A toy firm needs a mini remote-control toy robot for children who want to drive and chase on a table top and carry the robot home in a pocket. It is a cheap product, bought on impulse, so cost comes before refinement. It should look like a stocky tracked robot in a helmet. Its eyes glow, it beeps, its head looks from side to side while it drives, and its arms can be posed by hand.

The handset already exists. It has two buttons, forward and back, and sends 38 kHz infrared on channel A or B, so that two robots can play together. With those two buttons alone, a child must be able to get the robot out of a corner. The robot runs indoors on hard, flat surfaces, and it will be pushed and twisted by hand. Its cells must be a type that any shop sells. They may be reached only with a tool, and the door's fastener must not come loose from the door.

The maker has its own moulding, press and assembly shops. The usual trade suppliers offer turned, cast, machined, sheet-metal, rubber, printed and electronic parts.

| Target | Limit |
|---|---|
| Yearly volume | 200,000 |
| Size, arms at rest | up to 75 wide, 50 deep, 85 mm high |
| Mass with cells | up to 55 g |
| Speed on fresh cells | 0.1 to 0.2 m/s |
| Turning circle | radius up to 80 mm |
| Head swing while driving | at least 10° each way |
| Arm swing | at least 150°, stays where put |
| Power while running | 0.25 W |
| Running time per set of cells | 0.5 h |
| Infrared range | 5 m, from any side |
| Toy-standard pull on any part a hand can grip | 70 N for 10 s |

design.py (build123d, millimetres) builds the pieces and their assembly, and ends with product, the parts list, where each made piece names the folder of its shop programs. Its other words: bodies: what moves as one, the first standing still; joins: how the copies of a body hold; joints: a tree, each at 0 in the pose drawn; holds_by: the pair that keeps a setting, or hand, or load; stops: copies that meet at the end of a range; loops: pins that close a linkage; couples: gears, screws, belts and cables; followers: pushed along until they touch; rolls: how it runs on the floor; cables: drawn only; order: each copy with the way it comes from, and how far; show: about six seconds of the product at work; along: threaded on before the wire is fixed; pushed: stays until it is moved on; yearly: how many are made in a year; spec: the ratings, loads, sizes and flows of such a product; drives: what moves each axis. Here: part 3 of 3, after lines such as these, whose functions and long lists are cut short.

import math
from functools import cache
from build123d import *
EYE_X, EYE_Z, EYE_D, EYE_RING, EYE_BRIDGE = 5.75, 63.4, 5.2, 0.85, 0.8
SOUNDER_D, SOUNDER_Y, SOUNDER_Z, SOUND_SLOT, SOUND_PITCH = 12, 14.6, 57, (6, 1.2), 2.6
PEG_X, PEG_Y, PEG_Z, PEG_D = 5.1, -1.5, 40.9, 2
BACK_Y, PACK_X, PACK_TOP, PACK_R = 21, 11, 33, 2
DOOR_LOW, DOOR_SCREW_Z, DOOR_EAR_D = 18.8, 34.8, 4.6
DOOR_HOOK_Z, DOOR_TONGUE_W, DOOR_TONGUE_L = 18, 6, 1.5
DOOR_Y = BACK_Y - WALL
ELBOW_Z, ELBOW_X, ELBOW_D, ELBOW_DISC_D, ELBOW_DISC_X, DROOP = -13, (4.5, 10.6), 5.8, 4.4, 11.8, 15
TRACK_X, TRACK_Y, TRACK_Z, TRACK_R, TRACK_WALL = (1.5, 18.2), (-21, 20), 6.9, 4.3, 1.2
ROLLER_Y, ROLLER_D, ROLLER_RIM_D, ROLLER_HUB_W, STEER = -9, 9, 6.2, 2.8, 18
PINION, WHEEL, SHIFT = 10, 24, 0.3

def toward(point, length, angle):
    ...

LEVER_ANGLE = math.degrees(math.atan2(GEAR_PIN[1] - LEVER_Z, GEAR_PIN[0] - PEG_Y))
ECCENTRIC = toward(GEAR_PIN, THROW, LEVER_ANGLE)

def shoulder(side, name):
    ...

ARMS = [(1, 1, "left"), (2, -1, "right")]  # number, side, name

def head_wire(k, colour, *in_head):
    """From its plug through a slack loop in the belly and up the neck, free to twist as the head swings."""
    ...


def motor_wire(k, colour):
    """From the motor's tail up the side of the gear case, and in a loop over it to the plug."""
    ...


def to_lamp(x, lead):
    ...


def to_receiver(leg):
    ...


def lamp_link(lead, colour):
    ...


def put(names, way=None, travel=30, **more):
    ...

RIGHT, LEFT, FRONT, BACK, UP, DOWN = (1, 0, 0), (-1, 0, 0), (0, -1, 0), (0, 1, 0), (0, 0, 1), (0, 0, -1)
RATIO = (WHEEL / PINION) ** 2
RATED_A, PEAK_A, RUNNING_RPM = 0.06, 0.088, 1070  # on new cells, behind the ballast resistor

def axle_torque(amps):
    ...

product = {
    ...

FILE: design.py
    "couples": [
        {"follows": "compound", "drive": "axle", "ratio": -WHEEL / PINION, "between": ["Compound gear-1", "Axle gear-1"]},
        {"follows": "motor", "drive": "compound", "ratio": -WHEEL / PINION, "between": ["Motor pinion-1", "Compound gear-1"]},
        {"follows": "crank", "drive": "axle", "ratio": -PINION / WHEEL, "between": ["Crank gear-1", "Take-off pinion-1"]},
    ],
    "loops": [
        {"type": "slot", "between": ["head lever", "crank gear"], "at": [PEG_X, *ECCENTRIC], "axis": RIGHT, "along": [0, *toward((0, 0), 1, LEVER_ANGLE)]},
    ],
    # the lever is taken as stiff and gives 16 degrees each way; its spring and the play of its pins leave about 13
    "followers": [{"joint": "neck", "between": ["Helmet front-1", "Head lever-1"], "pushed": True}],
    "rolls": {"along": FRONT, "wheels": [["axle", "Tyre-1"], ["idler", "Tyre-2"], ["steering.turn", "Roller tyre-1"]], "driven_by": "axle"},
    # 0.16 m/s on new cells; the reverse circle of 64 mm radius asks 0.03 g, and the robot tips at 0.17 g
    "drives": [{"joint": "axle", "by": ["Motor-1", "Motor shaft-1"], "rated": axle_torque(RATED_A), "peak": axle_torque(PEAK_A), "speed": RUNNING_RPM * 6 / RATIO}],
    # Source: three LR44 cells, 4.5 V behind about 9 ohm; 55 mA running, 100 mA at a start or stall. The contacts are soldered into the board (J1, J4).
    # The slide switch (A, off, B) lies in the plus lead; it is the only stop besides the end of the commands.
    # Motor rail, through D5 or D6: bridge Q1 to Q4, ballast resistor R9, red and blue wires (J2). The ballast keeps the motor under 3 V and 90 mA.
    # What the motor generates when a hand pushes the robot stays on this rail, whose parts bear 25 V and more.
    # Logic rail, through D7 or D8, with its own reservoir: 3.3 V at a stall on new cells, 2.9 V on cells run down to 1.3 V.
    # The controller ramps each start over 0.2 s, and lets the motor run out before it reverses it.
    # Through the neck's sleeve (J3): eye lamps, 7 mA, yellow and brown; receiver, 1 mA, white, black and orange; sounder, two green wires.
    "cables": [
        motor_wire(0, "red"),
        motor_wire(1, "blue"),
        head_wire(0, "yellow", to_lamp(-EYE_X, -1)),
        head_wire(1, "brown", to_lamp(-EYE_X, 1)),
        head_wire(2, "white", to_receiver(0)),
        head_wire(3, "black", to_receiver(1)),
        head_wire(4, "orange", to_receiver(2)),
        head_wire(5, "green", ("head", [0, SOUNDER_Y - 0.4, SOUNDER_Z], [0, 1, 0])),
        head_wire(6, "green", ("head", [SOUNDER_D / 2 - 0.8, SOUNDER_Y - 0.2, SOUNDER_Z], [0, 1, 0])),
        lamp_link(-1, "yellow"),
        lamp_link(1, "brown"),
    ],
    # head and motor come with their wires soldered on and crimped; the head's wires are laid in the sleeve before their plug goes on
    "order": [
        {"group": "drive axle", "steps": [put("Axle-1"), put("Axle gear-1", RIGHT)]},
        {"group": "motor", "steps": [put("Motor-1, Motor shaft-1"), put("Motor pinion-1", RIGHT)]},
        {"group": "roller", "steps": [put("Roller-1"), put("Roller tyre-1", RIGHT), put("Roller pin-1", RIGHT)]},
        *[{"group": f"wheel {k}", "steps": [put(wheel), put(f"Tyre-{k}", way)]} for k, wheel, way in ((1, "Wheel-1", LEFT), (2, "Idler wheel-1", RIGHT))],
        {"group": "chassis", "steps": [
            put("Gear case-1"), put("Gear pin-1", RIGHT), put("@motor", LEFT), put("@drive axle", RIGHT), put("Compound gear-1", RIGHT), put("Take-off pinion-1", RIGHT),
            put("Crank gear-1", RIGHT), put("Head lever-1", RIGHT), put("@roller", RIGHT), put("Gear cover-1", RIGHT), put("Screw-7, Screw-8, Screw-9", RIGHT),
            put("@wheel 1", LEFT), put("@wheel 2", RIGHT), put("Track-1", LEFT), put("Track-2", RIGHT)]},
        {"group": "face", "steps": [put("Visor-1"), put("Eye lens-1", BACK), put("Eye LED-1, Eye LED-2", BACK)]},
        {"group": "nape", "steps": [put("Helmet rear-1"), put("Sounder-1", FRONT)]},
        {"group": "crest", "steps": [put("Crest window-1"), put("Infrared receiver-1", DOWN)]},
        {"group": "head", "steps": [put("Helmet front-1"), put("@face", BACK), put("@crest", BACK), put("Ear cap-1, Ear cap-2, Wire sleeve-1", BACK),
                                    put("@nape", BACK), put("Screw-1, Screw-2", BACK)]},
        *[{"group": f"{name} arm", "steps": [put(f"{name.capitalize()} shoulder cap-1"),
                                             put(f"{name.capitalize()} forearm-1", (shoulder(side, name) * Pos(DOWN)).position - shoulder(side, name).position),
                                             put(f"Friction ring-{k}", in_place="opened")]} for k, side, name in ARMS],  # stretched over the pivot's head
        {"group": "board", "steps": [put("Board-1"), put("Head socket-1, Motor socket-1", FRONT), put("Switch-1, Switch lever-1", BACK)]},
        {"group": "back", "steps": [put("Body rear-1"), put("@board", FRONT), put("Cell contact-1, Cell contact-2", BACK), put("Cell ribbon-1", BACK)]},
        {"group": "belly", "steps": [put("Body front-1"), put("Chest insert-1", FRONT)]},
        # a jig holds head and arms until the shells close round neck and pivots
        put("@chassis"), put("@head", UP), put("@back", BACK, 50), put("Head plug-1, Motor plug-1", FRONT),
        put("@left arm", FRONT, 40), put("@right arm", FRONT, 40), put("@belly", FRONT, 50),
        put("Screw-3, Screw-4, Screw-5, Screw-6", BACK),
        put("Cell-1", BACK), put("Cell-3", BACK), put("Cell-2", BACK),
        put("Cell door-1", turn={"at": [0, BACK_Y, DOOR_HOOK_Z], "axis": LEFT, "angle": 12}, path=[[0, 0.4, 1.8], [0, 25, 0]]), put("Door screw-1", BACK, lead=0.6, at=[0, DOOR_Y, DOOR_SCREW_Z]),
    ],
    "show": [
        {"light": True, "move": {"left shoulder": 70, "right shoulder": 55}, "seconds": 1},
        {"move": {"axle": 1728}, "seconds": 2, "steady": True},
        {"move": {"steering.tilt": STEER, "left shoulder": -30, "right shoulder": -45}, "seconds": 0.7},
        {"move": {"axle": 0}, "seconds": 2, "steady": True},
        {"move": {"steering.tilt": 0, "left shoulder": 0, "right shoulder": 0}, "seconds": 0.7},
    ],
    "spec": {
        "size": [63, 42, 76],
        "grams": 40,
        "volts": 4.5,
        "watts": 0.25,
        "run_hours": 0.5,
        # the pull test of the toy standards, held for ten seconds: on the tail of a track, and down an arm
        "loads": [{"on": "Track-2", "newtons": 70, "way": DOWN, "at": [TRACK_X[1] - TRACK_R, TRACK_Y[1] - TRACK_R, TRACK_Z]},
                  {"on": "Left forearm-1", "newtons": 70, "way": DOWN, "at": list((shoulder(1, "left") * Pos(sum(ELBOW_X) / 2, 0, ELBOW_Z)).position)}],
    },
}
